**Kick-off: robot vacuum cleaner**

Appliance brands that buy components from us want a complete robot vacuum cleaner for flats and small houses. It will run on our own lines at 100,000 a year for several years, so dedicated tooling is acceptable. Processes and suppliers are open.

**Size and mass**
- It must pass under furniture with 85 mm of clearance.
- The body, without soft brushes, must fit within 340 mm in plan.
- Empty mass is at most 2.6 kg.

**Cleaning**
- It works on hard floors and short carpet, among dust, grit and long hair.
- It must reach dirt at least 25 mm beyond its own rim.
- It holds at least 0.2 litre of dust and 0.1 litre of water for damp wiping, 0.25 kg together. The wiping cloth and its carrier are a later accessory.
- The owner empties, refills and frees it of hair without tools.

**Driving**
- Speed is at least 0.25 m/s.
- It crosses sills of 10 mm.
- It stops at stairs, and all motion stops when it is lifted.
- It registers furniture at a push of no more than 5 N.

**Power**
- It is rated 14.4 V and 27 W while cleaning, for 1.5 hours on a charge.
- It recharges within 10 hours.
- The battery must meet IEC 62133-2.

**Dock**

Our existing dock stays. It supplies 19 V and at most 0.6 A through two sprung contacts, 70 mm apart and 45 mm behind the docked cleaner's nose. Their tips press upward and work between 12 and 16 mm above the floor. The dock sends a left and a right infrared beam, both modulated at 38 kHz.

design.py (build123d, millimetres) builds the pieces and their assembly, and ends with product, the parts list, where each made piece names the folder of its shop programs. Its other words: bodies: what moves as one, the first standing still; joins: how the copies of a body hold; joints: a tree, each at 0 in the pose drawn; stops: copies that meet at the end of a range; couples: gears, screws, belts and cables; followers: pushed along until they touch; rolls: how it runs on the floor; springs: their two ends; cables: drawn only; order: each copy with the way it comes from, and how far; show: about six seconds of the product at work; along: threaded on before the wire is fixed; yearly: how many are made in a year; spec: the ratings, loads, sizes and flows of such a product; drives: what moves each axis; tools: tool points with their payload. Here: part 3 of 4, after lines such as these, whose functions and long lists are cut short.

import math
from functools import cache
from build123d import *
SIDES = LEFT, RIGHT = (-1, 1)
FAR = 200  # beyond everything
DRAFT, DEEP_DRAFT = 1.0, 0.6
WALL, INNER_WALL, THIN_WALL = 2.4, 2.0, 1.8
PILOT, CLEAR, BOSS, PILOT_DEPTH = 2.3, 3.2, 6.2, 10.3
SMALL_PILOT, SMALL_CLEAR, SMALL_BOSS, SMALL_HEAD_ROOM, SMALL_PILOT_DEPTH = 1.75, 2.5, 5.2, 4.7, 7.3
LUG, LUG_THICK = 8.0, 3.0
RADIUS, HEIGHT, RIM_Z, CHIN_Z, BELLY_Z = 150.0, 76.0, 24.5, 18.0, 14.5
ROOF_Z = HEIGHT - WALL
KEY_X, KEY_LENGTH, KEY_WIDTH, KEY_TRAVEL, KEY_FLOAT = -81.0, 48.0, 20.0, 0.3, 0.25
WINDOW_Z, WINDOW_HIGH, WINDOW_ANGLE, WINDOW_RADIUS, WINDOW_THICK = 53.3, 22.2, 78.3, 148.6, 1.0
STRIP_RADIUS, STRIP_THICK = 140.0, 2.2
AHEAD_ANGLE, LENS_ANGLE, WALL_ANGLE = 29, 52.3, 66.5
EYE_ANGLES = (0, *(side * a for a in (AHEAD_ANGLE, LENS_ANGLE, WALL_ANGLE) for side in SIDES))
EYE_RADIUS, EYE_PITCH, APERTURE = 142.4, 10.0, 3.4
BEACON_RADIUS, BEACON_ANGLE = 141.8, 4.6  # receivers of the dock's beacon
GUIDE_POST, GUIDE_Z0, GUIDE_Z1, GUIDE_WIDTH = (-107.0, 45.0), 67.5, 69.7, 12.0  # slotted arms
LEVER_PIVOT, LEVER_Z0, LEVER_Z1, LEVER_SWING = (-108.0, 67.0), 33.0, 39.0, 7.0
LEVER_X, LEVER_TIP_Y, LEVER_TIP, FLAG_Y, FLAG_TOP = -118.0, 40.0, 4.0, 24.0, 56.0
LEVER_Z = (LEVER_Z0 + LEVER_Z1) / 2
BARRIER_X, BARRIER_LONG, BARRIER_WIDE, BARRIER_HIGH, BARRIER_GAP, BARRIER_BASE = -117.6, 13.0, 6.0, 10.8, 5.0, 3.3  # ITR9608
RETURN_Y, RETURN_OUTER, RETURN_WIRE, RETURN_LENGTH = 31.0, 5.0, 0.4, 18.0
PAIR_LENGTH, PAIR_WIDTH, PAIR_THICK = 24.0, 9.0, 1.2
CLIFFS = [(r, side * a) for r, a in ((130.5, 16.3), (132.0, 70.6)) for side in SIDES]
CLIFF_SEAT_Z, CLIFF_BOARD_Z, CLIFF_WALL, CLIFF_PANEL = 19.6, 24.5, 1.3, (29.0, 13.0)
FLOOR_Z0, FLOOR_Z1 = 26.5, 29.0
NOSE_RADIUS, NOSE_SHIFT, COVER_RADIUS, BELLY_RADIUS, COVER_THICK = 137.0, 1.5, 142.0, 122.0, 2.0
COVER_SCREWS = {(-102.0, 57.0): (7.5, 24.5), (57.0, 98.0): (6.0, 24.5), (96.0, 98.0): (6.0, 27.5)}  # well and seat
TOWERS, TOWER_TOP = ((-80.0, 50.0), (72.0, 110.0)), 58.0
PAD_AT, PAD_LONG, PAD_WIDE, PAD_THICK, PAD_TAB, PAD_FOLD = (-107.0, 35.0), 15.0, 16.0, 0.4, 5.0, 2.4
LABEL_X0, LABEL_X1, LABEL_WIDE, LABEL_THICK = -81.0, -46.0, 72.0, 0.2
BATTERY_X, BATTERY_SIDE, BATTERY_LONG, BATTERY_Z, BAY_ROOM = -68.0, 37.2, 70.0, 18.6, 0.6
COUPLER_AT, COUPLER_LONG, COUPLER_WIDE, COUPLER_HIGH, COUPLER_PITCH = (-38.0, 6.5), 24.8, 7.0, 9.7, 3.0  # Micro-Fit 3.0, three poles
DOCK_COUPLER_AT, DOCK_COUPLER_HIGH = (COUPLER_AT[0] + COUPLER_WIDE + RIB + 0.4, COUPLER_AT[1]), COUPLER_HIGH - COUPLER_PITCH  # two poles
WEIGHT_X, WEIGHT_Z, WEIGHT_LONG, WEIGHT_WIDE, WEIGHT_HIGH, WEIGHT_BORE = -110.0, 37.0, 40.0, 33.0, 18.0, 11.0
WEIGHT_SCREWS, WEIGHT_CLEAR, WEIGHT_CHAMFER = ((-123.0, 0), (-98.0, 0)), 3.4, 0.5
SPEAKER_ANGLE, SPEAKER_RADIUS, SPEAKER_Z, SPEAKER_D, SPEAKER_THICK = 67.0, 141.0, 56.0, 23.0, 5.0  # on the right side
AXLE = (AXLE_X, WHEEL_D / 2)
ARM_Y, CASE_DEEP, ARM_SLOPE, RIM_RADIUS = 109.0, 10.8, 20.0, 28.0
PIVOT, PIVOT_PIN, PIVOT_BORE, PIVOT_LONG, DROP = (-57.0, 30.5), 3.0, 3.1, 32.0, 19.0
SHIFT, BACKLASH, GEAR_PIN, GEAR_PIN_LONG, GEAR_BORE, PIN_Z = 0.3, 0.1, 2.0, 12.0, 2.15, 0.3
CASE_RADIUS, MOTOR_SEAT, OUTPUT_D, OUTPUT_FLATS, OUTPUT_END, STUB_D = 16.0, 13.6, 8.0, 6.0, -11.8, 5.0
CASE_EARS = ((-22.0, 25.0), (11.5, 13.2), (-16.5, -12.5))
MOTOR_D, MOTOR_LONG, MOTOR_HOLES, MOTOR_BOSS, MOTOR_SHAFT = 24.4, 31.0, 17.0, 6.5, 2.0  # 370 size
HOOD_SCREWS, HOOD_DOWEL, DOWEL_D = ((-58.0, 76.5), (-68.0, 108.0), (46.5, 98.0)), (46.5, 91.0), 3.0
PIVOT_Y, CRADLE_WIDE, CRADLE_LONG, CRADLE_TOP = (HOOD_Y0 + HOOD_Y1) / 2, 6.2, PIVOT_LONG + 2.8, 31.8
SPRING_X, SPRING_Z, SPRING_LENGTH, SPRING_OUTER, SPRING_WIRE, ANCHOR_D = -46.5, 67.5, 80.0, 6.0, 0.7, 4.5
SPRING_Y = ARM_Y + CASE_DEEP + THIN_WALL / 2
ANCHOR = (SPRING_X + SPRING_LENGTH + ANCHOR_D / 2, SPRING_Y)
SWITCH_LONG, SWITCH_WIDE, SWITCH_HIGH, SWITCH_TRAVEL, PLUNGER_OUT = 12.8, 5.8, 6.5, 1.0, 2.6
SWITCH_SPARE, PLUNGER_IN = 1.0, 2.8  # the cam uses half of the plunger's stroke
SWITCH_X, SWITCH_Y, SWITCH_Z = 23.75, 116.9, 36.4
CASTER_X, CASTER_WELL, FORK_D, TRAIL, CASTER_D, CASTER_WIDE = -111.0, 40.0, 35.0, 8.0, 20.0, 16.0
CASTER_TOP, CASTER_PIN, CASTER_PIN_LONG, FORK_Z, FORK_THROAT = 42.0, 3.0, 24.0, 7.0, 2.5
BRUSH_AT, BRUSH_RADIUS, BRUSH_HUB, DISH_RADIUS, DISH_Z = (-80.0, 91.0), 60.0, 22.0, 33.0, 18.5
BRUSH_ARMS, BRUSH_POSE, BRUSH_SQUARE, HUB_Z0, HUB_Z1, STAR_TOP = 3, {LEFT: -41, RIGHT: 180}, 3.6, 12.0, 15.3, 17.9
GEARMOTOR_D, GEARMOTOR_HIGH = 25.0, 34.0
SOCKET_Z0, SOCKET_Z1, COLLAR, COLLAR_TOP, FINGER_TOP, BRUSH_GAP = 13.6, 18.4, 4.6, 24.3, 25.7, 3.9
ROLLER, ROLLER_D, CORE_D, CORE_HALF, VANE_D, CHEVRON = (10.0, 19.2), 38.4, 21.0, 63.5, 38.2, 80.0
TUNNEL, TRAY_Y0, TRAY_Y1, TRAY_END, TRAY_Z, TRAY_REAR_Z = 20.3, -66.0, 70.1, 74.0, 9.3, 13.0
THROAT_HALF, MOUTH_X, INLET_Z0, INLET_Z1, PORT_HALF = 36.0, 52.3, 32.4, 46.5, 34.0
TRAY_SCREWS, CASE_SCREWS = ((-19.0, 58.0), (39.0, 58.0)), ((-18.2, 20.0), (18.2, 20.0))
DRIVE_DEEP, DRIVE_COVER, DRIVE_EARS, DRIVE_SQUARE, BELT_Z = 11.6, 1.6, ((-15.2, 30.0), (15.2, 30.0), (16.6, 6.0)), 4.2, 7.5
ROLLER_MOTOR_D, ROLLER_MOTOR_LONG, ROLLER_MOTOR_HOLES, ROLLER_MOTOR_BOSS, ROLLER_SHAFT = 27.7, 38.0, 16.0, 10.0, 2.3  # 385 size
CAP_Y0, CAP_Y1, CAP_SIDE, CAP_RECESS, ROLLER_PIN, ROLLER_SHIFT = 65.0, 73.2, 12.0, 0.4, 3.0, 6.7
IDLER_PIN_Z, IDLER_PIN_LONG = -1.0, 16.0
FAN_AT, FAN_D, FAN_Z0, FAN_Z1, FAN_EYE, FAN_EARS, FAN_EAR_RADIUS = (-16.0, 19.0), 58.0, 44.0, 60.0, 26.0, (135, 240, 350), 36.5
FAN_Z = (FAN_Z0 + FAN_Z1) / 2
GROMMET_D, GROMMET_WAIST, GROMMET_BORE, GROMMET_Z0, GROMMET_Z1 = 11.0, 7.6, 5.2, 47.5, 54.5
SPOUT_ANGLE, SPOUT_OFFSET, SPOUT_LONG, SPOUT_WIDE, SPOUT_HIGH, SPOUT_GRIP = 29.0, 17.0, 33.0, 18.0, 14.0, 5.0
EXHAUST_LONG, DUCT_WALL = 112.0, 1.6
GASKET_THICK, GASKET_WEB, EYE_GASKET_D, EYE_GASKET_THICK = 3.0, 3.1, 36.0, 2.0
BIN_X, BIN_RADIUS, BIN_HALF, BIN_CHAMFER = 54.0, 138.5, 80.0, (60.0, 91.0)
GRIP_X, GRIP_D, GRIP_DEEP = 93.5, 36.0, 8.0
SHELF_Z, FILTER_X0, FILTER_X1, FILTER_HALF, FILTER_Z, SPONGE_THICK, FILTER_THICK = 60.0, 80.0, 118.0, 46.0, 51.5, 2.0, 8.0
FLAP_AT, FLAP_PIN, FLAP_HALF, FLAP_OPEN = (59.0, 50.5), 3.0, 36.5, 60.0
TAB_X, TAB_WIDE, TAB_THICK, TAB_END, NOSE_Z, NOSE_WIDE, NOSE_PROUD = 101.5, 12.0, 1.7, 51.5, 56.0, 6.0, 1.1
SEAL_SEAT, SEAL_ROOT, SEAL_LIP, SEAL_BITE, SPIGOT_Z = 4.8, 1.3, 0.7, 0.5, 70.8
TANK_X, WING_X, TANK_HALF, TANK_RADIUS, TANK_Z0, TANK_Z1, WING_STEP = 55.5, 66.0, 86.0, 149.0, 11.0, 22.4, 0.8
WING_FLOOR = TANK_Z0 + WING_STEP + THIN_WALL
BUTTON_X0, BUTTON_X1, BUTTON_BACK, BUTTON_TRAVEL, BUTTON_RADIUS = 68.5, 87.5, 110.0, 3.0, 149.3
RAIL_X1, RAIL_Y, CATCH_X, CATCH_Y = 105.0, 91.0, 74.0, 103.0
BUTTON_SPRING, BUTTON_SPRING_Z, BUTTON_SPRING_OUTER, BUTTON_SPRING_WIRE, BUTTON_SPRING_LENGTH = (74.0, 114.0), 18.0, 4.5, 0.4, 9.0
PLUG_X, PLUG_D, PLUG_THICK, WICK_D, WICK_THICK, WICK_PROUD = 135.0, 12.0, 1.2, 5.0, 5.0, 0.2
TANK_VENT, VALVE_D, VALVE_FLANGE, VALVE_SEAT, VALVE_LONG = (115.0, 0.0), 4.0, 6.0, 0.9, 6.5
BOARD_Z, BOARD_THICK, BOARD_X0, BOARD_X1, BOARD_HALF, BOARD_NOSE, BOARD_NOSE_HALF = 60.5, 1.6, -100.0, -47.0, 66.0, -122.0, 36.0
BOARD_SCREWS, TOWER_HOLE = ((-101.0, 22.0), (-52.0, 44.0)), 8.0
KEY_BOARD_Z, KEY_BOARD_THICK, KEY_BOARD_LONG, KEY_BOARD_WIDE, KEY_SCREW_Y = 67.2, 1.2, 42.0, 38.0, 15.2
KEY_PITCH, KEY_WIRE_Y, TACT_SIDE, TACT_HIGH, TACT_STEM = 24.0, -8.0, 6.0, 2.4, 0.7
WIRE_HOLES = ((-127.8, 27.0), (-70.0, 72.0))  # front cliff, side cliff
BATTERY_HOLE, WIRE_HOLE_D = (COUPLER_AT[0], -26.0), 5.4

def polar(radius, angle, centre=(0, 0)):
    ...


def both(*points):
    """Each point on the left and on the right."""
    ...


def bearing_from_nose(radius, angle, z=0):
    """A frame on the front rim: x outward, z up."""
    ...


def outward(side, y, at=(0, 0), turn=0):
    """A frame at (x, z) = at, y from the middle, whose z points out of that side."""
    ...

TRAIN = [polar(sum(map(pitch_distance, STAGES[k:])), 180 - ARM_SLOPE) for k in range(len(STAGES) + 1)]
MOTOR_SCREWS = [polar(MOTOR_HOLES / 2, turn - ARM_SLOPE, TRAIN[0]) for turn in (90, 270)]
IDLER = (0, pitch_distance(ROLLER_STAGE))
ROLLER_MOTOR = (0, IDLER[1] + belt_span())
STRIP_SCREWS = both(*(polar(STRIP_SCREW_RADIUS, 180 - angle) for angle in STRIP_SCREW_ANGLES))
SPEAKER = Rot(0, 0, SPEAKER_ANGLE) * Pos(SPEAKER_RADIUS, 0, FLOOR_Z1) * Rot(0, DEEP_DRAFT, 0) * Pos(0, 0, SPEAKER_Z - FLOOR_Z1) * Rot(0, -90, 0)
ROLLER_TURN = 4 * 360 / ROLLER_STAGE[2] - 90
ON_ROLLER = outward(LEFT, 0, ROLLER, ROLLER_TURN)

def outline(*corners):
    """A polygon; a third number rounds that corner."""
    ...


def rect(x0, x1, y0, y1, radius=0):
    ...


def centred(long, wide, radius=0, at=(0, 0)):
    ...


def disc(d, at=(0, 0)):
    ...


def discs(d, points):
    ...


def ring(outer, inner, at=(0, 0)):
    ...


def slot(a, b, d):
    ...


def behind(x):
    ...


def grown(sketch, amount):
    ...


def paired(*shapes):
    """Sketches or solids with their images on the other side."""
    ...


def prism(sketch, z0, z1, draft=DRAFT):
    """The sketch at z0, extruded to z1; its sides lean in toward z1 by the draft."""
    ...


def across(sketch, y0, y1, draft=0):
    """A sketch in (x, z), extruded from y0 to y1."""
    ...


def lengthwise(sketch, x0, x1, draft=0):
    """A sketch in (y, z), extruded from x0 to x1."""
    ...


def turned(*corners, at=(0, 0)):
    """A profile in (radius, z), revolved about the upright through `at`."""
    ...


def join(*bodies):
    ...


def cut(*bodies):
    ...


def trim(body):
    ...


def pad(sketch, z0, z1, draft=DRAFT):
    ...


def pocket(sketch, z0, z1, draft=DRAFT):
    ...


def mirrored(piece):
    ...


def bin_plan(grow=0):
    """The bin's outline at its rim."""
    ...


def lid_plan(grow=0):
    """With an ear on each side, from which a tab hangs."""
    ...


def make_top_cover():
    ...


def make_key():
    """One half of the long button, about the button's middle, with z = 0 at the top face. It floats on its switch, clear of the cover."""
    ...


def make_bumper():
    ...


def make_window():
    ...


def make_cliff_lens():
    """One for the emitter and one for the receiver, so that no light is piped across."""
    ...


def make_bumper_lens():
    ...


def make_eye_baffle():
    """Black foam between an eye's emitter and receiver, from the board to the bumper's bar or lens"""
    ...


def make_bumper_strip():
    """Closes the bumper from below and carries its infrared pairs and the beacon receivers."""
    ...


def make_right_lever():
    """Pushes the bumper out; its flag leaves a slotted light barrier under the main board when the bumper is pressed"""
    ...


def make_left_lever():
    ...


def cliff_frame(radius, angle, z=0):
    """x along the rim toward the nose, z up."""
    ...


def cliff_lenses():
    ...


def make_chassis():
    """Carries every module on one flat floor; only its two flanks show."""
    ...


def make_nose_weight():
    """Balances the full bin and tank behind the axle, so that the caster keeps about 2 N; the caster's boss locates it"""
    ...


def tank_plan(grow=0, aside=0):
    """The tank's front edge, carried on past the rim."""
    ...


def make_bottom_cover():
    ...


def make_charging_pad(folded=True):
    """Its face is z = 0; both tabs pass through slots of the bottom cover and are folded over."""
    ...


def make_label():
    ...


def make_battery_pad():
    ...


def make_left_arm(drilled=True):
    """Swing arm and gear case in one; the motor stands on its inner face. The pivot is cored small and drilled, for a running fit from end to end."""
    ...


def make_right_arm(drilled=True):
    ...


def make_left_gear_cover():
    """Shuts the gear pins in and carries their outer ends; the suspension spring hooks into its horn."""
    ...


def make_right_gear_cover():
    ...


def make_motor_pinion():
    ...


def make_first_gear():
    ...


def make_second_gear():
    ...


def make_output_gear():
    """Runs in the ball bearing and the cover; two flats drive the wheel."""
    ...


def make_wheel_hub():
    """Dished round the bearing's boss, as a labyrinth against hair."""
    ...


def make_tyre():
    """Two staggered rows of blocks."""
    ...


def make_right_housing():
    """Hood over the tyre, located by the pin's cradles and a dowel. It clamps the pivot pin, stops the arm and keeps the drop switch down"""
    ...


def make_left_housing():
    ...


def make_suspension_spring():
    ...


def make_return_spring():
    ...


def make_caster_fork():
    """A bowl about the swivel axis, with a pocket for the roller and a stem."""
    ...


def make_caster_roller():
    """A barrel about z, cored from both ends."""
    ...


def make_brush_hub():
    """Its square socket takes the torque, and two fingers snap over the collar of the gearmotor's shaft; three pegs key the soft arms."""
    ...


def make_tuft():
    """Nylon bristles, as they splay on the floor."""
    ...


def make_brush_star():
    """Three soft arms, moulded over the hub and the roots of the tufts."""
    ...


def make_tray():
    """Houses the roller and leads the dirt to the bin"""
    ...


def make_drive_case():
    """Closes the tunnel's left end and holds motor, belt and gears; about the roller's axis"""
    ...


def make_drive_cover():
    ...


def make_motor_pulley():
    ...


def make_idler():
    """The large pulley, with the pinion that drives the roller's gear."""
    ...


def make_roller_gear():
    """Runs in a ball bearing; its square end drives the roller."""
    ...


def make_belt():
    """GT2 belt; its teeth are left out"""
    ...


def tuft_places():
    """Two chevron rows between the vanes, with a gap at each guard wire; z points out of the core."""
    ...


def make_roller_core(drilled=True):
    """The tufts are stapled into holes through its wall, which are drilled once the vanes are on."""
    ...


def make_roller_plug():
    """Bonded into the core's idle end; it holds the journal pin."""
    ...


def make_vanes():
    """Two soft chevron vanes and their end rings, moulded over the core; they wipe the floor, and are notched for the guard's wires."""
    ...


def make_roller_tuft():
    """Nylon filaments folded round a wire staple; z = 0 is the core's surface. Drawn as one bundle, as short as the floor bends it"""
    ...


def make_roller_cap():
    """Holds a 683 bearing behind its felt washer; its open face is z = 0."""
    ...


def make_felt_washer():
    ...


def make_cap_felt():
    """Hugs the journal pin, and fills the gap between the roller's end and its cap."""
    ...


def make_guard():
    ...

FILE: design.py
def make_flap():
    """Hangs from its pin, the y axis, toward -x, and lifts in the air stream"""
    drop = FLAP_AT[1] - INLET_Z0 + 0.9
    with BuildPart() as flap:
        pad(rect(-drop, 0, -FLAP_HALF, FLAP_HALF, 1), -0.6, 0.6, 0)
        join(across(disc(FLAP_PIN), -FLAP_HALF - 3, FLAP_HALF + 3))
        pad(rect(-drop, -2.6, -FLAP_HALF + 1, FLAP_HALF - 1) - rect(-drop + 1.1, -3.7, -FLAP_HALF + 2.1, FLAP_HALF - 2.1), 0.6, FLAP_AT[0] - BIN_X - INNER_WALL - 0.48, 0)  # sealing rim
    return flap.part


def filter_plan(grow=0):
    return rect(FILTER_X0 - grow, FILTER_X1 + grow, -FILTER_HALF - grow, FILTER_HALF + grow, 3 + grow)


def screen_plan():
    """What the filter's gasket leaves open."""
    return rect(FILTER_X0 + GASKET_WEB, FILTER_X1 - GASKET_WEB, GASKET_WEB - FILTER_HALF, FILTER_HALF - GASKET_WEB, 1)


def make_filter_frame():
    """Parts the dirty from the clean side; its grid is the coarse screen"""
    bars = 11
    pitch = 2 * (FILTER_HALF - GASKET_WEB) / bars
    middle, long = (FILTER_X0 + FILTER_X1) / 2, (FILTER_X1 - FILTER_X0) / 2 - GASKET_WEB - 1
    with BuildPart() as frame:
        pad(bin_plan(-SEAL_SEAT), SHELF_Z, SHELF_Z + THIN_WALL, 0)
        pad(filter_plan(THIN_WALL), SHELF_Z, FILTER_Z - DUCT_WALL)
        pocket(filter_plan(0.3), SHELF_Z + THIN_WALL, FILTER_Z, DEEP_DRAFT)
        pocket([centred(long, pitch - 2, 1, (middle + way * (long / 2 + 1), pitch * (k - (bars - 1) / 2))) for way in SIDES for k in range(bars)], FILTER_Z - DUCT_WALL, FILTER_Z, 0)
        pad(paired(centred(22, THIN_WALL, 0, (middle - 2, FILTER_HALF + 16))), SHELF_Z + THIN_WALL, ROOF_Z - 0.2, DEEP_DRAFT)  # grips, which the lid holds down
    return frame.part


def lip_seal(z0, z1, lip_z):
    """A root, and a lip that bends against the bin's wall; the lip is drawn straight."""
    wall = INNER_WALL + (ROOF_Z - lip_z) * math.tan(math.radians(DEEP_DRAFT))
    with BuildPart() as seal:
        pad(bin_plan(SEAL_ROOT - SEAL_SEAT) - bin_plan(-SEAL_SEAT), z0, z1, 0)
        pad(bin_plan(SEAL_BITE - wall) - bin_plan(-SEAL_SEAT), lip_z - SEAL_LIP / 2, lip_z + SEAL_LIP / 2, 0)
    return seal.part


def make_frame_seal():
    """Moulded round the filter frame"""
    return lip_seal(SHELF_Z, SHELF_Z + THIN_WALL, SHELF_Z + THIN_WALL / 2)


def make_lid_seal():
    """Moulded round the lid's spigot"""
    return lip_seal(SPIGOT_Z, ROOF_Z, SPIGOT_Z + 0.8)


def make_sponge():
    with BuildPart() as sponge:
        pad(screen_plan(), 0, SPONGE_THICK, 0)
    return sponge.part


def make_filter_gasket():
    """Squeezed to the sponge's thickness under the filter's rim."""
    with BuildPart() as gasket:
        pad(filter_plan() - screen_plan(), 0, GASKET_THICK, 0)
    return gasket.part


def make_filter():
    pleats = 14
    pitch = (2 * FILTER_HALF - 4) / pleats
    with BuildPart() as element:
        pad(filter_plan(), 0, FILTER_THICK, 0)
        cut([lengthwise(outline((y - pitch / 2 + 0.4, FILTER_THICK), (y, 1), (y + pitch / 2 - 0.4, FILTER_THICK)), FILTER_X0 + 2, FILTER_X1 - 2) for y in (pitch * (k - (pleats - 1) / 2) for k in range(pleats))])
    return element.part


def tab_window():
    return across(rect(TAB_X - NOSE_WIDE / 2 - 0.5, TAB_X + NOSE_WIDE / 2 + 0.5, NOSE_Z - 0.1, NOSE_Z + 4.5), BIN_HALF, BIN_HALF + TAB_THICK + 1)


def make_bin_lid():
    """Lies flush in the top; the bin is lifted by the bar in its dish. The bay keeps both tabs shut; outside it a finger lifts them off their noses."""
    bottom, grip, filter_top = HEIGHT - GRIP_DEEP, (GRIP_X, 0), FILTER_Z + SPONGE_THICK + FILTER_THICK
    dish = lambda w: turned((0, bottom - w), (GRIP_D / 2 - 2 + w, bottom - w, 4 + w), (GRIP_D / 2 + w * 0.8, HEIGHT - w), (0, HEIGHT - w), at=grip)
    tab = prism(rect(TAB_X - TAB_WIDE / 2, TAB_X + TAB_WIDE / 2, BIN_HALF + 0.15, BIN_HALF + 0.15 + TAB_THICK), ROOF_Z, TAB_END, DEEP_DRAFT)
    lead_in = lengthwise(outline((BIN_HALF, TAB_END), (BIN_HALF + 1, TAB_END), (BIN_HALF, TAB_END + 2.6)), 0, FAR)
    with BuildPart() as lid:
        pad(lid_plan(), ROOF_Z, HEIGHT, 0)
        pad(bin_plan(-SEAL_SEAT) - bin_plan(-SEAL_SEAT - 1.4), ROOF_Z, SPIGOT_Z, 0)  # spigot
        join(dish(INNER_WALL))
        cut(dish(0) - prism(centred(FAR, 3.2, 0, grip), bottom, HEIGHT, 2))
        join(paired(tab - tab_window() - lead_in))
        pad(paired(centred(14, 1.4, 0, (GRIP_X + 6, FILTER_HALF - 1))), ROOF_Z, filter_top, DEEP_DRAFT)  # hold the filter down
        pad(centred(1.4, 2 * FILTER_HALF + 36, 0, (FILTER_X1 - 3, 0)), ROOF_Z, filter_top + 2.5, DEEP_DRAFT)  # against bowing
    return lid.part


# ---------------------------------------------------------------- water tank

def tank_outline():
    return tank_plan() & (Rot(0, 0, 180) * disc(2 * TANK_RADIUS))


def water_plan(inset=0):
    wall = THIN_WALL + inset
    return rect(TANK_X + wall, FAR, -TANK_HALF + wall, TANK_HALF - wall, 8 - wall) & (Rot(0, 0, 180) * disc(2 * (TANK_RADIUS - wall)))


def button_notch():
    """Room for a button's face, as far as it can be pressed."""
    return rect(BUTTON_X0 - 0.3, BUTTON_X1 + 0.3, BUTTON_BACK, FAR) - disc(2 * (BUTTON_RADIUS - THIN_WALL), (0, -BUTTON_TRAVEL))


def wing_rooms():
    """Dry, and open to the front for the rail and the catch."""
    room = rect(WING_X - 0.5, FAR, TANK_HALF, FAR) & disc(2 * (TANK_RADIUS - THIN_WALL))
    room = room - rect(0, BUTTON_X1 + 2.1, BUTTON_BACK - 1, FAR) + rect(BUTTON_X0 - 0.3, BUTTON_X1 + 0.3, BUTTON_BACK - 2, RADIUS - 10)
    return paired(prism(room, TANK_Z1, WING_FLOOR, DEEP_DRAFT))

def make_tank():
    floor = TANK_Z0 + THIN_WALL
    with BuildPart() as tank:
        pad(tank_outline(), TANK_Z1, TANK_Z0)
        trim(turned((0, TANK_Z0), (TANK_RADIUS - 1.8, TANK_Z0), (TANK_RADIUS + 1, TANK_Z0 + 2.8), (TANK_RADIUS + 1, HEIGHT), (0, HEIGHT)))
        pocket(paired(outline((0, TANK_HALF), (102, TANK_HALF), (130, TANK_HALF + 21), (130, FAR), (0, FAR))), TANK_Z0, TANK_Z0 + WING_STEP, 0)
        pocket([rect(0, TANK_X + 14.5, -42, 42, 4), *paired(rect(0, TANK_X + 11, TANK_HALF - 10, TANK_HALF + 5, 2))], TANK_Z0, TANK_Z0 + 0.5, 0)
        pocket(water_plan(), TANK_Z1, floor)
        cut(wing_rooms())
        cut(paired(prism(button_notch(), WING_FLOOR, TANK_Z0, 0)), prism(disc(PLUG_D, (PLUG_X, 0)), TANK_Z0, floor, 0))
        pad(paired(centred(11, THIN_WALL, 0, (133.5, 40)), centred(16, THIN_WALL, 0, (78, 75)), centred(30, THIN_WALL, 0, (100, 25))), floor, TANK_Z1 - 2, DEEP_DRAFT)  # baffles
    return tank.part


def make_tank_lid():
    """Welded on; it rides on the rails, and its two posts seat the buttons' springs"""
    (x, y), top = BUTTON_SPRING, TANK_Z1 + THIN_WALL
    with BuildPart() as lid:
        notches = paired(button_notch(), rect(0, RAIL_X1 + 1, RAIL_Y - 0.6, RAIL_Y + 2.8), rect(0, BUTTON_X1, RAIL_Y, CATCH_Y + 3.6))
        pad(tank_outline() - notches, TANK_Z1, top, 0)
        pad(disc(VALVE_FLANGE + 2, TANK_VENT), TANK_Z1, TANK_Z1 - 1.6)
        cut(prism(disc(VALVE_D - 0.1, TANK_VENT), top, TANK_Z1 - 1.6, 0), prism(disc(VALVE_FLANGE + 0.2, TANK_VENT), top, top - VALVE_SEAT, 0))
        pad(water_plan(0.1) - water_plan(1.2), TANK_Z1, TANK_Z1 - 1.2, 0)  # tongue for the weld
        pad(paired(rect(x - 3, x + 3, BUTTON_BACK + DUCT_WALL, y)), TANK_Z1, WING_FLOOR + 2, DEEP_DRAFT)
    return lid.part


def make_right_button():
    """Pressed in, it draws its barb from behind the catch."""
    low, high, (x, y) = WING_FLOOR + 0.2, TANK_Z1 - 0.2, BUTTON_SPRING
    lane = rect(BUTTON_X0, BUTTON_X1, BUTTON_BACK, FAR)
    face = lane & ring(2 * BUTTON_RADIUS, 2 * (BUTTON_RADIUS - THIN_WALL))
    arm_y = CATCH_Y - 0.4
    latch = outline((BUTTON_X1 - 2, BUTTON_BACK + 1), (BUTTON_X1 - 5, BUTTON_BACK + 1), (BUTTON_X1 - 5, arm_y), (CATCH_X - 0.2, arm_y), (CATCH_X - 0.2, CATCH_Y + 2.2), (CATCH_X - 1, CATCH_Y + 2.2),
                    (CATCH_X - 6, arm_y - 1), (CATCH_X - 6, arm_y - 2.8), (BUTTON_X1 - 2, arm_y - 2.8, 2))
    with BuildPart() as button:
        join(prism(lane & disc(2 * BUTTON_RADIUS), low, high, DEEP_DRAFT), prism(face, low, TANK_Z0 + 0.3, 0), prism(latch, low, high - 2.4))
        pad(grown(face, -0.1), high, TANK_Z1 + THIN_WALL - 0.3, 0)
        spring_room = rect(x - 3.3, x + 3.3, BUTTON_BACK + DUCT_WALL, y + BUTTON_SPRING_LENGTH)
        coring = rect(BUTTON_X0 + 1.5, BUTTON_X1 - 1.5, BUTTON_BACK + DUCT_WALL, FAR) & disc(2 * (BUTTON_RADIUS - 2))
        pocket([spring_room, coring & behind(x + 4.8), coring & rect(0, x + 2, y + BUTTON_SPRING_LENGTH + 1.4, FAR)], high, low + 1.4, DEEP_DRAFT)
    return button.part


def make_left_button():
    return mirrored(make_right_button())


def make_tank_plug():
    """Closes the filling hole, with a bead behind the floor. The wick stands out of its face, where a mop cloth would touch it; the robot is drawn without that accessory."""
    at, neck, floor, face = (PLUG_X, 0), PLUG_D / 2 + 0.3, TANK_Z0 + THIN_WALL, TANK_Z0 - PLUG_THICK
    top = face - WICK_PROUD + WICK_THICK
    with BuildPart() as plug:
        pad((outline((129, -19, 3), (145, -27), (145, 27), (129, 19, 3)) & disc(286)) + rect(115, 130, -13.5, 13.5, 2), face, TANK_Z0, 0)
        join(turned((0, TANK_Z0), (neck, TANK_Z0), (neck, floor), (neck + 0.2, floor + 0.3), (neck + 0.2, floor + 0.7), (PLUG_D / 2 - 0.2, top), (0, top), at=at))
        cut(prism(disc(WICK_D - 0.4, at), top, face, 0), prism(ring(PLUG_D - 2.8, WICK_D + 1.8, at), top, TANK_Z0 + 1.2))
        pocket(paired([centred(7, 0.9, 0.3, (PLUG_X, 7 + 4 * k)) for k in range(3)]), face, face + 0.3, 0)  # grip
    return plug.part


def make_wick():
    with BuildPart() as wick:
        with BuildSketch():
            Circle(WICK_D / 2)
        extrude(amount=WICK_THICK)
    return wick.part


# ---------------------------------------------------------------- boards

def main_board_plan():
    x0, x1, half, nose, neck = BOARD_X0, BOARD_X1, BOARD_HALF, BOARD_NOSE, BOARD_NOSE_HALF
    return [(x1, -half), (x1, half), (x0, half), (x0, neck), (nose, neck), (nose, -neck), (x0, -neck), (x0, -half)]


def make_main_board():
    with BuildPart() as board:
        pad(outline(*((*corner, 1.5) for corner in main_board_plan())), 0, BOARD_THICK, 0)
        pocket(discs(CLEAR, both(*BOARD_SCREWS)) + discs(TOWER_HOLE, both(TOWERS[0])), 0, BOARD_THICK, 0)
    return board.part


def make_key_board():
    with BuildPart() as board:
        with BuildSketch():
            RectangleRounded(KEY_BOARD_LONG, KEY_BOARD_WIDE, 1.5)
            with GridLocations(0, 2 * KEY_SCREW_Y, 1, 2):
                Circle(SMALL_CLEAR / 2, mode=Mode.SUBTRACT)
        extrude(amount=KEY_BOARD_THICK)
    return board.part


def make_pair_board():
    """The bare board for an infrared emitter and a phototransistor on either side of its screw hole."""
    with BuildPart() as board:
        with BuildSketch():
            Rectangle(PAIR_LENGTH, PAIR_WIDTH)
            Circle(SMALL_CLEAR / 2, mode=Mode.SUBTRACT)
        extrude(amount=PAIR_THICK)
    return board.part


def make_beacon_board():
    """The bare board for a 38 kHz infrared receiver in its middle."""
    with BuildPart() as board:
        with BuildSketch():
            Rectangle(PAIR_LENGTH, PAIR_WIDTH)
        extrude(amount=PAIR_THICK)
    return board.part


# ---------------------------------------------------------------- bought parts

def make_screw(d, length, head, high, point, flange=0):
    """A pan head screw with a cross recess; the shank points to -z."""
    tip = [(0, -length), (d * 0.1, -length), (d / 2, -length + point)] if point else [(0, -length), (d * 0.38, -length), (d / 2, -length + d * 0.12)]
    rim = [(flange / 2, 0), (flange / 2, 0.7), (head / 2, 0.7)] if flange else [(head / 2, 0)]
    with BuildPart() as screw:
        join(turned(*tip, (d / 2, 0), *rim, (head / 2, high * 0.55), (head * 0.33, high), (0, high)))
        pocket(centred(head * 0.5, head * 0.13) + centred(head * 0.13, head * 0.5), high, high * 0.45, 0)
    return screw.part


def make_pin(d, length):
    with BuildPart() as pin:
        Cylinder(d / 2, length, align=(Align.CENTER, Align.CENTER, Align.MIN))
        chamfer(pin.edges().filter_by(GeomType.CIRCLE), d / 10)
    return pin.part


def make_race(bore, outside, width):
    with BuildPart() as race:
        pad(ring(outside, bore), 0, width, 0)
    return race.part


def make_can(d, long, boss, shaft, holes, thread):
    """A brushed motor's can with its terminals, behind its face z = 0."""
    with BuildPart() as can:
        join(turned((shaft / 2 + 0.03, 1.6), (boss / 2, 1.6), (boss / 2, 0), (d / 2, 0, 1), (d / 2, -long), (boss / 2, -long), (boss / 2, -long - 2), (shaft / 2 + 0.03, -long - 2)))
        pad(paired(centred(2.5, 0.5, 0, (0, d / 2 - 3))), -long, -long - 3, 0)
        pocket(discs(thread, [(way * holes / 2, 0) for way in SIDES]), 0, -5, 0)
    return can.part


def make_wheel_motor():
    """With the Hall encoder's board and a six-pole socket at its rear."""
    with BuildPart() as motor:
        join(make_can(MOTOR_D, MOTOR_LONG, MOTOR_BOSS, MOTOR_SHAFT, MOTOR_HOLES, 3))
        pad(ring(MOTOR_D - 1, MOTOR_SHAFT + 1), -MOTOR_LONG - 2, -MOTOR_LONG - 3.2, 0)
        pad([rect(7, 10.5, -5, 5), centred(3, 1.5, 0, (0, -8))], -MOTOR_LONG - 3.2, -MOTOR_LONG - 7, 0)
    return motor.part


def make_wheel_rotor():
    with BuildPart() as rotor:
        pad(disc(MOTOR_SHAFT), 8, -MOTOR_LONG - 6.5, 0)
        pad(disc(12), -MOTOR_LONG - 3.8, -MOTOR_LONG - 6.3, 0)  # the encoder's magnet
    return rotor.part


def make_roller_rotor():
    with BuildPart() as rotor:
        pad(disc(ROLLER_SHAFT), DRIVE_DEEP - 0.6, -ROLLER_MOTOR_LONG - 2, 0)
    return rotor.part


def make_gearmotor():
    """Stands on z = 0 with its bush downward."""
    r = GEARMOTOR_D / 2
    with BuildPart() as motor:
        join(turned((2.55, -2.5), (3.6, -2.5), (3.6, 0), (r, 0), (r, 16), (r - 0.3, 16), (r - 0.3, GEARMOTOR_HIGH, 1), (3, GEARMOTOR_HIGH), (3, GEARMOTOR_HIGH + 1.5), (0, GEARMOTOR_HIGH + 1.5), (0, 10), (2.55, 10)))
        pad([centred(0.5, 2.5, 0, (way * 9, 0)) for way in SIDES], GEARMOTOR_HIGH, GEARMOTOR_HIGH + 2.5, 0)
        pocket(discs(3, [(way * MOTOR_HOLES / 2, 0) for way in SIDES]), 0, 5, 0)
    return motor.part


def make_brush_shaft():
    with BuildPart() as shaft:
        pad(disc(5), 9.9, FINGER_TOP + 0.3 - FLOOR_Z1, 0)
        pad(centred(BRUSH_SQUARE, BRUSH_SQUARE, 0.4), 0, SOCKET_Z0 + 0.1 - FLOOR_Z1, 0)
        pad(centred(COLLAR, COLLAR, 0.4), COLLAR_TOP - 2.5 - FLOOR_Z1, COLLAR_TOP - FLOOR_Z1, 0)
    return shaft.part


def make_blower():
    """Volute, motor and three ears, about the impeller's axis."""
    spout, ears = Rot(0, 0, SPOUT_ANGLE) * Pos(0, SPOUT_OFFSET), [polar(FAN_EAR_RADIUS, angle) for angle in FAN_EARS]
    ear_z = (GROMMET_Z0 + GROMMET_Z1) / 2
    with BuildPart() as blower:
        join(turned((0, FAN_Z0 - 6.5), (11.5, FAN_Z0 - 6.5, 1), (11.5, FAN_Z0), (FAN_D / 2, FAN_Z0, 2), (FAN_D / 2, FAN_Z1, 2), (0, FAN_Z1)),
             spout * lengthwise(centred(SPOUT_WIDE, SPOUT_HIGH, 1.5, (0, FAN_Z)), 0, SPOUT_LONG), prism([slot(at, (at[0] * 0.7, at[1] * 0.7), GROMMET_D + 0.5) for at in ears], ear_z - 1, ear_z + 1, 0))
        cut(prism(disc(FAN_D - 3), FAN_Z0 + 1.5, FAN_Z1 - 1.5, 0), prism([disc(FAN_EYE), *discs(GROMMET_WAIST, ears)], ear_z - 1, FAN_Z1, 0), prism(disc(3.06), FAN_Z0 - 5, FAN_Z, 0),
            spout * lengthwise(centred(SPOUT_WIDE - 2.4, SPOUT_HIGH - 2.4, 0.5, (0, FAN_Z)), 0, SPOUT_LONG))
    return blower.part


def make_impeller():
    blades = 9
    with BuildPart() as impeller:
        join(turned((0, FAN_Z0 - 4.9), (1.5, FAN_Z0 - 4.9), (1.5, FAN_Z0 + 2), (23, FAN_Z0 + 2), (23, FAN_Z0 + 3.2), (6, FAN_Z0 + 3.2), (2, FAN_Z), (0, FAN_Z)))
        pad([Rot(0, 0, 360 * k / blades) * slot((11, 0), polar(22, 40), 1) for k in range(blades)], FAN_Z0 + 3.2, FAN_Z1 - 2.2, 0)
    return impeller.part


def make_grommet():
    high = GROMMET_Z1 - GROMMET_Z0
    with BuildPart() as grommet:
        pad(ring(GROMMET_D, GROMMET_BORE), 0, high, 0)
        pocket(ring(GROMMET_D + 1, GROMMET_WAIST), high / 2 - 1, high / 2 + 1, 0)
    return grommet.part


def make_battery():
    """Four 18650 cells, two by two, in a sleeve."""
    with BuildPart() as pack:
        join(across(centred(BATTERY_SIDE, BATTERY_SIDE, 9.3, (0, BATTERY_SIDE / 2)), -BATTERY_LONG / 2, BATTERY_LONG / 2))
    return pack.part


def make_coupler(high):
    """A plug in the harness' socket, on edge; drawn as one"""
    with BuildPart() as coupler:
        pad(centred(COUPLER_WIDE, COUPLER_LONG, 0.5), 0, high, 0)
        pocket([rect(COUPLER_WIDE / 2 - 1.7, FAR, way * 6, way * FAR) for way in SIDES], 0, high, 0)
    return coupler.part


def make_vent_valve():
    """A duckbill under its flange, which bears on z = 0. It lets air in at 4 mbar and no water out. The wick lies within 26 mm of it,
    2.6 mbar of water in any attitude, so the tank gives water only while a cloth sucks at the wick."""
    r, thick = VALVE_D / 2, VALVE_SEAT - 0.1
    with BuildPart() as valve:
        join(turned((r - 0.7, thick), (VALVE_FLANGE / 2, thick), (VALVE_FLANGE / 2, 0), (r, 0), (r, -VALVE_LONG), (0, -VALVE_LONG), (0, -3), (r - 0.7, -3)))
        cut(paired(lengthwise(outline((r + 0.1, -3.2), (0.4, -VALVE_LONG), (r + 0.1, -VALVE_LONG)), -r, r)))
    return valve.part


def make_speaker():
    with BuildPart() as speaker:
        r = SPEAKER_D / 2
        join(turned((0, 1.5), (r - 2, 0.6), (r - 2, 0), (r, 0), (r, 3), (6, 3.4), (6, SPEAKER_THICK), (0, SPEAKER_THICK)))
    return speaker.part


def make_drop_switch():
    """Its plunger's face is z = 0."""
    with BuildPart() as switch:
        pad(centred(SWITCH_LONG, SWITCH_WIDE), 0, SWITCH_HIGH, 0)
        pad([centred(0.9, 0.5, 0, (way * 5, 0)) for way in SIDES], SWITCH_HIGH, SWITCH_HIGH + 2, 0)
        pocket(centred(3.1, 1.7), 0, PLUNGER_IN + SWITCH_SPARE + 0.2, 0)
    return switch.part


def make_switch_plunger():
    with BuildPart() as plunger:
        pad(centred(3, 1.6), -PLUNGER_OUT, PLUNGER_IN, 0)
        fillet(plunger.edges().filter_by(Axis.Y).group_by(Axis.Z)[0], 1.2)
    return plunger.part


def make_light_barrier():
    """Emitter and receiver face each other across the gap; it stands on z = 0, and its four legs are left out"""
    with BuildPart() as barrier:
        pad(centred(BARRIER_WIDE, BARRIER_LONG), 0, BARRIER_HIGH, 0)
        pocket(centred(BARRIER_WIDE, BARRIER_GAP), BARRIER_BASE, BARRIER_HIGH, 0)
    return barrier.part


def make_tact_switch():
    with BuildPart() as switch:
        pad(centred(TACT_SIDE, TACT_SIDE), 0, TACT_HIGH, 0)
        pocket(disc(3.1), TACT_HIGH, 1 - KEY_TRAVEL, 0)
    return switch.part


def make_tact_stem():
    with BuildPart() as stem:
        pad(disc(3), 1, TACT_HIGH + TACT_STEM, 0)
    return stem.part


# ---------------------------------------------------------------- sockets of the main board

# What is plugged in: place of the mouth at the board's edge, and the way that it faces
SOCKETS = {"battery": (BOARD_X1, BATTERY_HOLE[1], 0), "roller": (BOARD_X1, -15, 0), "speaker": (BOARD_X1, -36.5, 0), "keys": (BOARD_X1, 2, 0), "fan": (BOARD_X1, 32, 0),
           "dock": (BOARD_X1, -6.8, 0), "middle eye": (BOARD_NOSE, 0, 180)}
for hand, s in (("left", LEFT), ("right", RIGHT)):
    SOCKETS.update({f"{hand} wheel": (BOARD_X1, s * 56.5, 0), f"{hand} brush": (BRUSH_AT[0], s * BOARD_HALF, s * 90), f"{hand} side cliff": (-70, s * BOARD_HALF, s * 90),
                    f"{hand} drop": (-62, s * BOARD_HALF, s * 90), f"{hand} wall eye": (-89, s * BOARD_HALF, s * 90), f"{hand} lens eye": (BOARD_X0, s * 60, 180),
                    f"{hand} ahead eye": (BOARD_X0, s * 52.5, 180), f"{hand} front cliff": (BOARD_NOSE, s * 13.8, 180), f"{hand} beacon": (BOARD_NOSE, s * 6.9, 180)})
PLUG_Z = BOARD_Z + BOARD_THICK + 1.6


def at_point(place, *point):
    return tuple((place * Pos(*point)).position)


def cable(d, colour, body, *corners):
    """A lead from a part on `body` to the frame, bent round its corners."""
    points = [Vector(corner) for corner in corners]
    ways = [(b - a).normalized() for a, b in zip(points, points[1:])]
    through = [(points[0], ways[0])]
    for corner, before, after in zip(points[1:], ways, ways[1:]):
        reach = 3.3 * d * math.tan(math.radians(before.get_angle(after)) / 2)
        through += [(corner - before * reach, before), (corner + after * reach, after)] if reach > 1.5 else [(corner, (before + after).normalized())]
    through.append((points[-1], ways[-1]))
    return {"d": d, "finish": f"{colour} plastic",
            "through": [[body if k == 0 else "frame", [round(v, 2) for v in point], [round(v, 3) for v in way]] for k, (point, way) in enumerate(through)]}


def cores(d, colours, body, *corners, twist=None):
    """Leads side by side; they lie level where they end. Along the leg `twist` they turn over, so that each meets its own pad."""
    points = [Vector(corner) for corner in corners]
    ways = [(b - a).normalized() for a, b in zip(points, points[1:])]
    aside = ways[-1].cross(Vector(0, 0, 1)).normalized()
    offsets = [aside]
    for before, after in reversed(list(zip(ways, ways[1:]))):
        mitre = aside - after * (aside.dot(before + after) / after.dot(before + after))
        aside = mitre - before * mitre.dot(before)
        offsets.insert(0, mitre)
    offsets.insert(0, aside)
    if twist is not None:
        points.insert(twist + 1, (points[twist] + points[twist + 1]) / 2)
        offsets[:twist + 1] = [*(-offset for offset in offsets[:twist + 1]), ways[twist].cross(offsets[twist]).normalized()]
    steps = [(d + 0.1) * (k - (len(colours) - 1) / 2) for k in range(len(colours))]
    return [cable(d, colour, body, *(point + offset * step for point, offset in zip(points, offsets))) for colour, step in zip(colours, steps)]


def plugged(name, lead, aside=0):
    """The last corner of a lead, `lead` before its socket, and its end."""
    x, y, facing = SOCKETS[name]
    return [at_point(Pos(x, y, PLUG_Z) * Rot(0, 0, facing), reach, aside, 0) for reach in (lead, -3)]


def harness():
    motor_z, x, thin = ROLLER[1] + ROLLER_MOTOR[1], ROLLER[0], 0.7
    rear, terminal = TRAY_Y0 + ROLLER_MOTOR_LONG + 2.5, ROLLER_MOTOR_D / 2 - 3
    pair, three, six = ("red", "black"), ("red", "black", "yellow"), ("red", "black", "orange", "green", "yellow", "white")
    eye = lambda angle, reach: at_point(bearing_from_nose(EYE_RADIUS - reach, angle, WINDOW_Z + 10), 0, 0, 0)
    pack, (plug_x, plug_y), plug_z, plug_end = ("red", "white", "black"), COUPLER_AT, BELLY_Z + COVER_THICK + COUPLER_HIGH / 2, COUPLER_LONG / 2 - 1
    dock_x, dock_z = DOCK_COUPLER_AT[0], BELLY_Z + COVER_THICK + DOCK_COUPLER_HIGH / 2
    leads = [*(cable(1.6, colour, "frame", (BATTERY_X + 16.5, 28 + 1.8 * k, 22.5), (plug_x, 28 + 1.8 * k, plug_z + k * COUPLER_PITCH), (plug_x, plug_y + plug_end, plug_z + k * COUPLER_PITCH))
               for k, colour in zip((-1, 0, 1), pack)),
             *cores(1.6, pack, "frame", (plug_x, plug_y - plug_end, plug_z), (*BATTERY_HOLE, plug_z), *plugged("battery", BATTERY_HOLE[0] - BOARD_X1)),
             cable(1.3, "red", "frame", (x, rear, motor_z + terminal), (-15, -20, 66), *plugged("roller", 12, 1)),
             cable(1.3, "black", "frame", (x, rear, motor_z - terminal), (-10, -24, 50), *plugged("roller", 18, -1)),
             *cores(1.0, ("red", "black", "blue", "yellow"), "frame", (-28, 39, FAN_Z1), (-28, 39, 67), (-37, 36, 66), *plugged("fan", 5)),
             *cores(0.9, pair, "frame", at_point(SPEAKER, 0, 0, SPEAKER_THICK), at_point(SPEAKER, 0, 0, 18), (46, 100, 69), (20, 66, 71), (-41, 52, 71), (-41, -18, 71), (-33, -30, 68), *plugged("speaker", 12)),
             *(cable(1.3, colour, "frame", (dock_x, plug_y - plug_end, dock_z + way * COUPLER_PITCH / 2), (dock_x, -16, dock_z + way * COUPLER_PITCH / 2), (-32.5, way - 23, dock_z + way), (-32.5, way - 23, 56),
                     (-41.5 + way, -11, 59.5), *plugged("dock", 8, 2 * way)) for way, colour in zip(SIDES, pair)),
             # The keys' lead is 240 long, so that the top cover stands beside the robot while it is plugged; it is then folded under the roof
             *cores(thin, three, "frame", (KEY_X + KEY_BOARD_LONG / 2, KEY_WIRE_Y, KEY_BOARD_Z + 0.6), (-55, KEY_WIRE_Y, KEY_BOARD_Z + 0.6),
                    *((*corner, ROOF_Z - 1.6) for corner in ((-55, 2), (-55, 26), (-94, 26), (-94, 38), (-68, 38), (-68, 60), (-49, 60), (-49, 18))), (-46, 9, 68), (-38, 9, 66), *plugged("keys", 9), twist=3),
             *cores(thin, three, "bumper", eye(0, 0), eye(0, 5), (-136, 0, 57), (-129, 0, 57), *plugged("middle eye", 5.5))]
    for hand, s in (("left", LEFT), ("right", RIGHT)):
        socket = outward(s, ARM_Y, (AXLE[0] + TRAIN[0][0], AXLE[1] + TRAIN[0][1]), 90 - ARM_SLOPE)
        top = FLOOR_Z1 + GEARMOTOR_HIGH + 2.2
        front_hole, side_hole = ((hole[0], s * hole[1]) for hole in WIRE_HOLES)
        side_cliff = cliff_frame(CLIFFS[3][0], s * CLIFFS[3][1], CLIFF_BOARD_Z - PAIR_THICK / 2)
        pad_tab, pad_z = (PAD_AT[0] + PAD_LONG / 2 - 1, s * (PAD_AT[1] + 1.5), BELLY_Z + COVER_THICK + PAD_THICK), dock_z - s * COUPLER_PITCH / 2
        pad_way = [(-92, 46), (-70, 56), (-45, 54), (dock_x, 44)] if s == RIGHT else [(-92, -46), (-50, -50), (-22.8, -30), (-22.8, 32), (dock_x, 38)]
        for way, colour in zip(SIDES, pair):
            leads += [cable(1.3, colour, "frame", (BRUSH_AT[0] + way * 9, s * BRUSH_AT[1], top), (BRUSH_AT[0] + way * 9, s * 82, top), *plugged(f"{hand} brush", 6, -s * way)),
                      cable(thin, colour, "frame", (SWITCH_X + SWITCH_HIGH + 1.6, s * SWITCH_Y, SWITCH_Z + way * 5), (35.5 - way, s * (SWITCH_Y - 2), SWITCH_Z + way * 5), (34 - way, s * (SWITCH_Y - 2), 71),
                            (-30, s * (96 - way), 71), (-62 + way / 2, s * 80, 71), *plugged(f"{hand} drop", 7, -s * way / 2))]
        leads += [*cores(0.9, six, f"{hand} arm", at_point(socket, 10.5, 0, -MOTOR_LONG - 5), at_point(socket, 21, 0, -MOTOR_LONG - 5), (-14, s * 72, 67), *plugged(f"{hand} wheel", 33)),
                  *cores(thin, three, "frame", (*front_hole, CLIFF_BOARD_Z), (*front_hole, 48), *plugged(f"{hand} front cliff", BOARD_NOSE - front_hole[0])),
                  *cores(thin, three, "frame", at_point(side_cliff, PAIR_LENGTH / 2, 0, 0), at_point(side_cliff, PAIR_LENGTH / 2 + 5, 0, 0), (-62, s * 100, 23), (*side_hole, 22.5),
                         *plugged(f"{hand} side cliff", abs(side_hole[1]) - BOARD_HALF), twist=3),
                  # The pads' leads are soldered on while the bottom cover is bare, and end in one plug, which is mated with the cover held open
                  cable(1.3, "red" if s == RIGHT else "black", "frame", pad_tab, *((*corner, 18.4) for corner in pad_way), (dock_x, 28, pad_z), (dock_x, plug_y + plug_end, pad_z)),
                  *cores(thin, three, "bumper", eye(s * BEACON_ANGLE, 0.6), eye(s * BEACON_ANGLE, 5), (-136, s * 9.5, 57), (-129, s * 6.9, 57), *plugged(f"{hand} beacon", 5.5)),
                  *cores(thin, three, "bumper", eye(s * AHEAD_ANGLE, 0), eye(s * AHEAD_ANGLE, 9), (-119, s * 59, 50), (-110, s * 53, 50), *plugged(f"{hand} ahead eye", 9)),
                  *cores(thin, three, "bumper", eye(s * LENS_ANGLE, 0), eye(s * LENS_ANGLE, 5.5), (-100, s * 90, 56), (-106, s * 76, 56), *plugged(f"{hand} lens eye", 8)),
                  *cores(thin, three, "bumper", eye(s * WALL_ANGLE, 0), eye(s * WALL_ANGLE, 6), (-70, s * 112, 62), (-80, s * 102, 70), (-96, s * 84, 70), *plugged(f"{hand} wall eye", 6))]
    return leads


# ---------------------------------------------------------------- assembly

if __name__ == "__main__":
    here, upside_down = Location(), Rot(180, 0, 0)
    from_above = lambda points, z: [Pos(x, y, z) for x, y in points]
    from_below = lambda points, z: [Pos(x, y, z) * upside_down for x, y in points]
    facing_back = lambda *origin: Plane(origin, x_dir=(0, 1, 0), z_dir=(1, 0, 0)).location
    on_arm = lambda side, z=0, at=(0, 0), turn=0: outward(side, ARM_Y + z, (AXLE[0] + at[0], AXLE[1] + at[1]), turn)
    on_arms = lambda z=0, points=((0, 0),), turn=0: [on_arm(side, z, at, turn) for side in SIDES for at in points]
    on_case = lambda z=0, at=(0, 0), turn=0: outward(LEFT, z - TRAY_Y0, (ROLLER[0] + at[0], ROLLER[1] + at[1]), turn)
    brushes = [Pos(BRUSH_AT[0], side * BRUSH_AT[1]) * Rot(0, 0, BRUSH_POSE[side]) for side in SIDES]
    switches = [Pos(SWITCH_X, side * SWITCH_Y, SWITCH_Z) * Rot(0, 90, 0) for side in SIDES]
    on_strip = lambda radius, angles: [bearing_from_nose(radius, angle, WINDOW_Z) * Rot(0, 90, 180) for angle in angles]
    tacts = from_above([(KEY_X + way * KEY_PITCH / 2, 0) for way in SIDES], KEY_BOARD_Z + KEY_BOARD_THICK)
    caster_axle = (CASTER_X + TRAIL, CASTER_D / 2)

    screw, small_screw, strip_screw = make_screw(2.9, 9.5, 5.5, 2.4, 2.3), make_screw(2.2, 6.5, 4.2, 1.8, 1.76), make_screw(2.2, 9.5, 4.2, 1.8, 1.76)
    flange_screw, anchor_screw = make_screw(2.9, 9.5, 5.5, 2.4, 2.3, 8.5), make_screw(2.2, 6.5, 4.2, 1.8, 1.76, 7)
    wheel_motor_screw, gearmotor_screw, roller_motor_screw = make_screw(3, 5, 5.6, 2.4, 0), make_screw(3, 6, 5.6, 2.4, 0), make_screw(2.5, 5, 5, 2.1, 0)
    pair, key = make_pair_board(), make_key()
    copies = lambda piece, places: [place * piece for place in places]

    assembly = Compound(children=[
        here * make_chassis(),  # Chassis-1
        here * make_top_cover(),  # Top cover-1
        here * make_bottom_cover(),  # Bottom cover-1
        Pos((LABEL_X0 + LABEL_X1) / 2, 0, BELLY_Z - LABEL_THICK) * make_label(),  # Label-1
        *copies(make_charging_pad(), from_above(both(PAD_AT), BELLY_Z - PAD_THICK)),  # Charging pad
        *copies(make_cliff_lens(), [place * upside_down for place in cliff_lenses()]),  # Cliff lens
        *copies(pair, [cliff_frame(*cliff, CLIFF_BOARD_Z) * upside_down for cliff in CLIFFS]),  # Cliff board
        *copies(small_screw, [cliff_frame(*cliff, CLIFF_BOARD_Z - PAIR_THICK) * upside_down for cliff in CLIFFS]),  # Cliff screw
        *copies(screw, from_below(both(*TOWERS), TOWER_TOP - INNER_WALL)),  # Top screw
        *copies(screw, [place for at, (_, seat) in COVER_SCREWS.items() for place in from_below(both(at), seat)]),  # Bottom screw
        *copies(key, [Pos(KEY_X, 0, HEIGHT) * Rot(0, 0, turn) for turn in (180, 0)]),  # Key
        Pos(KEY_X, 0, KEY_BOARD_Z) * make_key_board(),  # Key board-1
        *copies(make_tact_switch(), tacts),  # Tact switch
        *copies(make_tact_stem(), tacts),  # Tact stem
        *copies(small_screw, from_below(both((KEY_X, KEY_SCREW_Y)), KEY_BOARD_Z)),  # Key board screw
        Pos(0, 0, BOARD_Z) * make_main_board(),  # Main board-1
        *copies(make_light_barrier(), from_below(both((BARRIER_X, FLAG_Y)), BOARD_Z)),  # Light barrier
        *copies(screw, from_above(both(*BOARD_SCREWS), BOARD_Z + BOARD_THICK)),  # Board screw
        Pos(BATTERY_X, 0, BATTERY_Z) * make_battery(),  # Battery-1
        Pos(BATTERY_X, 0, BELLY_Z + COVER_THICK) * make_battery_pad(),  # Battery pad-1
        Pos(*COUPLER_AT, BELLY_Z + COVER_THICK) * make_coupler(COUPLER_HIGH),  # Battery plug-1
        Pos(*DOCK_COUPLER_AT, BELLY_Z + COVER_THICK) * make_coupler(DOCK_COUPLER_HIGH),  # Dock plug-1
        Pos(WEIGHT_X, 0, WEIGHT_Z) * make_nose_weight(),  # Nose weight-1
        *copies(make_screw(2.9, 25, 5.5, 2.4, 2.3), from_above(WEIGHT_SCREWS, WEIGHT_Z + WEIGHT_HIGH)),  # Weight screw
        SPEAKER * make_speaker(),  # Speaker-1

        here * make_bumper(),  # Bumper-1
        here * make_window(),  # Window-1
        here * make_bumper_strip(),  # Bumper strip-1
        *copies(make_bumper_lens(), [bearing_from_nose(WINDOW_RADIUS - 0.14, side * LENS_ANGLE, WINDOW_Z) * Rot(0, 90, 0) for side in SIDES]),  # Bumper lens
        *copies(pair, on_strip(EYE_RADIUS, EYE_ANGLES)),  # Eye board
        *copies(make_eye_baffle(), on_strip(EYE_RADIUS + PAIR_THICK, EYE_ANGLES)),  # Eye baffle
        *copies(make_beacon_board(), on_strip(BEACON_RADIUS, (-BEACON_ANGLE, BEACON_ANGLE))),  # Beacon board
        *copies(strip_screw, from_below(STRIP_SCREWS, CHIN_Z + STRIP_THICK)),  # Strip screw
        *copies(flange_screw, from_above(both(GUIDE_POST), GUIDE_Z1 + 0.3)),  # Guide screw
        here * make_left_lever(),  # Left lever-1
        here * make_right_lever(),  # Right lever-1
        *copies(flange_screw, from_above(both(LEVER_PIVOT), LEVER_Z1 + 0.3)),  # Lever screw
        *copies(make_return_spring(), [facing_back(LEVER_X + 1.8, side * RETURN_Y, LEVER_Z) for side in SIDES]),  # Return spring

        on_arm(LEFT) * make_left_arm(),  # Left arm-1
        on_arm(RIGHT) * make_right_arm(),  # Right arm-1
        on_arm(LEFT, CASE_DEEP) * make_left_gear_cover(),  # Left gear cover-1
        on_arm(RIGHT, CASE_DEEP) * make_right_gear_cover(),  # Right gear cover-1
        *copies(small_screw, on_arms(CASE_DEEP + THIN_WALL, CASE_EARS)),  # Gear cover screw
        *copies(make_wheel_motor(), on_arms(0, TRAIN[:1], 90 - ARM_SLOPE)),  # Wheel motor
        *copies(make_wheel_rotor(), on_arms(0, TRAIN[:1])),  # Wheel rotor
        *copies(wheel_motor_screw, on_arms(THIN_WALL, MOTOR_SCREWS)),  # Wheel motor screw
        *copies(make_motor_pinion(), on_arms(0, TRAIN[:1], -ARM_SLOPE)),  # Motor pinion
        *copies(make_first_gear(), on_arms(0, TRAIN[1:2], -ARM_SLOPE)),  # First gear
        *copies(make_second_gear(), on_arms(0, TRAIN[2:3], -ARM_SLOPE)),  # Second gear
        *copies(make_output_gear(), on_arms(turn=-ARM_SLOPE)),  # Output gear
        *copies(make_pin(GEAR_PIN, GEAR_PIN_LONG), on_arms(PIN_Z, TRAIN[1:3])),  # Gear pin
        *copies(make_race(11, 16, 5), on_arms(-5)),  # Wheel bearing outer
        *copies(make_race(8, 10.6, 5), on_arms(-5)),  # Wheel bearing inner
        *copies(make_wheel_hub(), on_arms(turn=-ARM_SLOPE)),  # Wheel hub

        *copies(make_tyre(), on_arms()),  # Tyre
        *copies(screw, [place * upside_down for place in on_arms(OUTPUT_END - 2.2)]),  # Hub screw
        *copies(make_pin(PIVOT_PIN, PIVOT_LONG), [outward(side, PIVOT_Y - PIVOT_LONG / 2, PIVOT) for side in SIDES]),  # Pivot pin
        here * make_left_housing(),  # Left housing-1
        here * make_right_housing(),  # Right housing-1
        *copies(screw, from_above(both(*HOOD_SCREWS), FLOOR_Z1 + LUG_THICK)),  # Housing screw
        *copies(make_drop_switch(), switches),  # Drop switch
        *copies(make_switch_plunger(), switches),  # Drop plunger
        *copies(make_suspension_spring(), [facing_back(SPRING_X, side * SPRING_Y, SPRING_Z) for side in SIDES]),  # Suspension spring
        *copies(anchor_screw, from_above(both(ANCHOR), SPRING_Z + 3.2)),  # Anchor screw

        Pos(CASTER_X, 0) * make_caster_fork(),  # Caster fork-1
        outward(LEFT, 0, caster_axle) * make_caster_roller(),  # Caster roller-1
        outward(LEFT, -CASTER_PIN_LONG / 2, caster_axle) * make_pin(CASTER_PIN, CASTER_PIN_LONG),  # Caster pin-1
        Pos(CASTER_X, 0, CASTER_TOP + 0.3) * flange_screw,  # Caster screw-1
        *copies(make_gearmotor(), from_above(both(BRUSH_AT), FLOOR_Z1)),  # Brush gearmotor
        *copies(make_brush_shaft(), [place * Pos(0, 0, FLOOR_Z1) for place in brushes]),  # Brush shaft
        *copies(gearmotor_screw, from_below(both(*(polar(MOTOR_HOLES / 2, turn, BRUSH_AT) for turn in (0, 180))), FLOOR_Z0)),  # Gearmotor screw
        *copies(make_brush_hub(), brushes),  # Brush hub
        *copies(make_brush_star(), brushes),  # Brush star
        *copies(make_tuft(), [place * Rot(0, 0, 360 * k / BRUSH_ARMS) for place in brushes for k in range(BRUSH_ARMS)]),  # Tuft

        here * make_tray(),  # Tray-1
        *copies(screw, from_above(both(*TRAY_SCREWS), FLOOR_Z1 + LUG_THICK)),  # Tray screw
        on_case() * make_drive_case(),  # Drive case-1
        *copies(screw, [on_case(INNER_WALL, at) for at in CASE_SCREWS]),  # Case screw
        on_case(DRIVE_DEEP) * make_drive_cover(),  # Drive cover-1
        *copies(small_screw, [on_case(DRIVE_DEEP + DRIVE_COVER, at) for at in DRIVE_EARS]),  # Drive cover screw
        on_case(0, ROLLER_MOTOR) * make_can(ROLLER_MOTOR_D, ROLLER_MOTOR_LONG, ROLLER_MOTOR_BOSS, ROLLER_SHAFT, ROLLER_MOTOR_HOLES, 2.5),  # Roller motor-1
        on_case(0, ROLLER_MOTOR) * make_roller_rotor(),  # Roller rotor-1
        *copies(roller_motor_screw, [on_case(INNER_WALL, polar(ROLLER_MOTOR_HOLES / 2, turn, ROLLER_MOTOR)) for turn in (0, 180)]),  # Roller motor screw
        on_case(0, ROLLER_MOTOR) * make_motor_pulley(),  # Motor pulley-1
        on_case(0, IDLER, -90) * make_idler(),  # Idler-1
        on_case(IDLER_PIN_Z, IDLER) * make_pin(GEAR_PIN, IDLER_PIN_LONG),  # Idler pin-1
        on_case() * make_belt(),  # Belt-1
        on_case(turn=ROLLER_TURN) * make_roller_gear(),  # Roller gear-1
        on_case(-3) * make_race(8.6, 13, 5),  # Drive bearing outer-1
        on_case(-3) * make_race(6, 8.2, 5),  # Drive bearing inner-1
        on_case(-5.2) * make_felt_washer(),  # Felt washer-1
        ON_ROLLER * make_roller_core(),  # Roller core-1
        ON_ROLLER * make_roller_plug(),  # Roller plug-1
        ON_ROLLER * make_vanes(),  # Vanes-1
        *copies(make_roller_tuft(), [ON_ROLLER * place for place in tuft_places()]),  # Roller tuft
        outward(RIGHT, CORE_HALF - 9, ROLLER) * make_pin(ROLLER_PIN, 14),  # Roller pin-1
        outward(RIGHT, CAP_Y0, ROLLER) * make_roller_cap(),  # Roller cap-1
        outward(RIGHT, CORE_HALF, ROLLER) * make_cap_felt(),  # Cap felt-1
        outward(RIGHT, CAP_Y0 + CAP_RECESS, ROLLER) * make_race(4.7, 7, 3),  # Cap bearing outer-1
        outward(RIGHT, CAP_Y0 + CAP_RECESS, ROLLER) * make_race(3, 4.3, 3),  # Cap bearing inner-1
        here * make_guard(),  # Guard-1
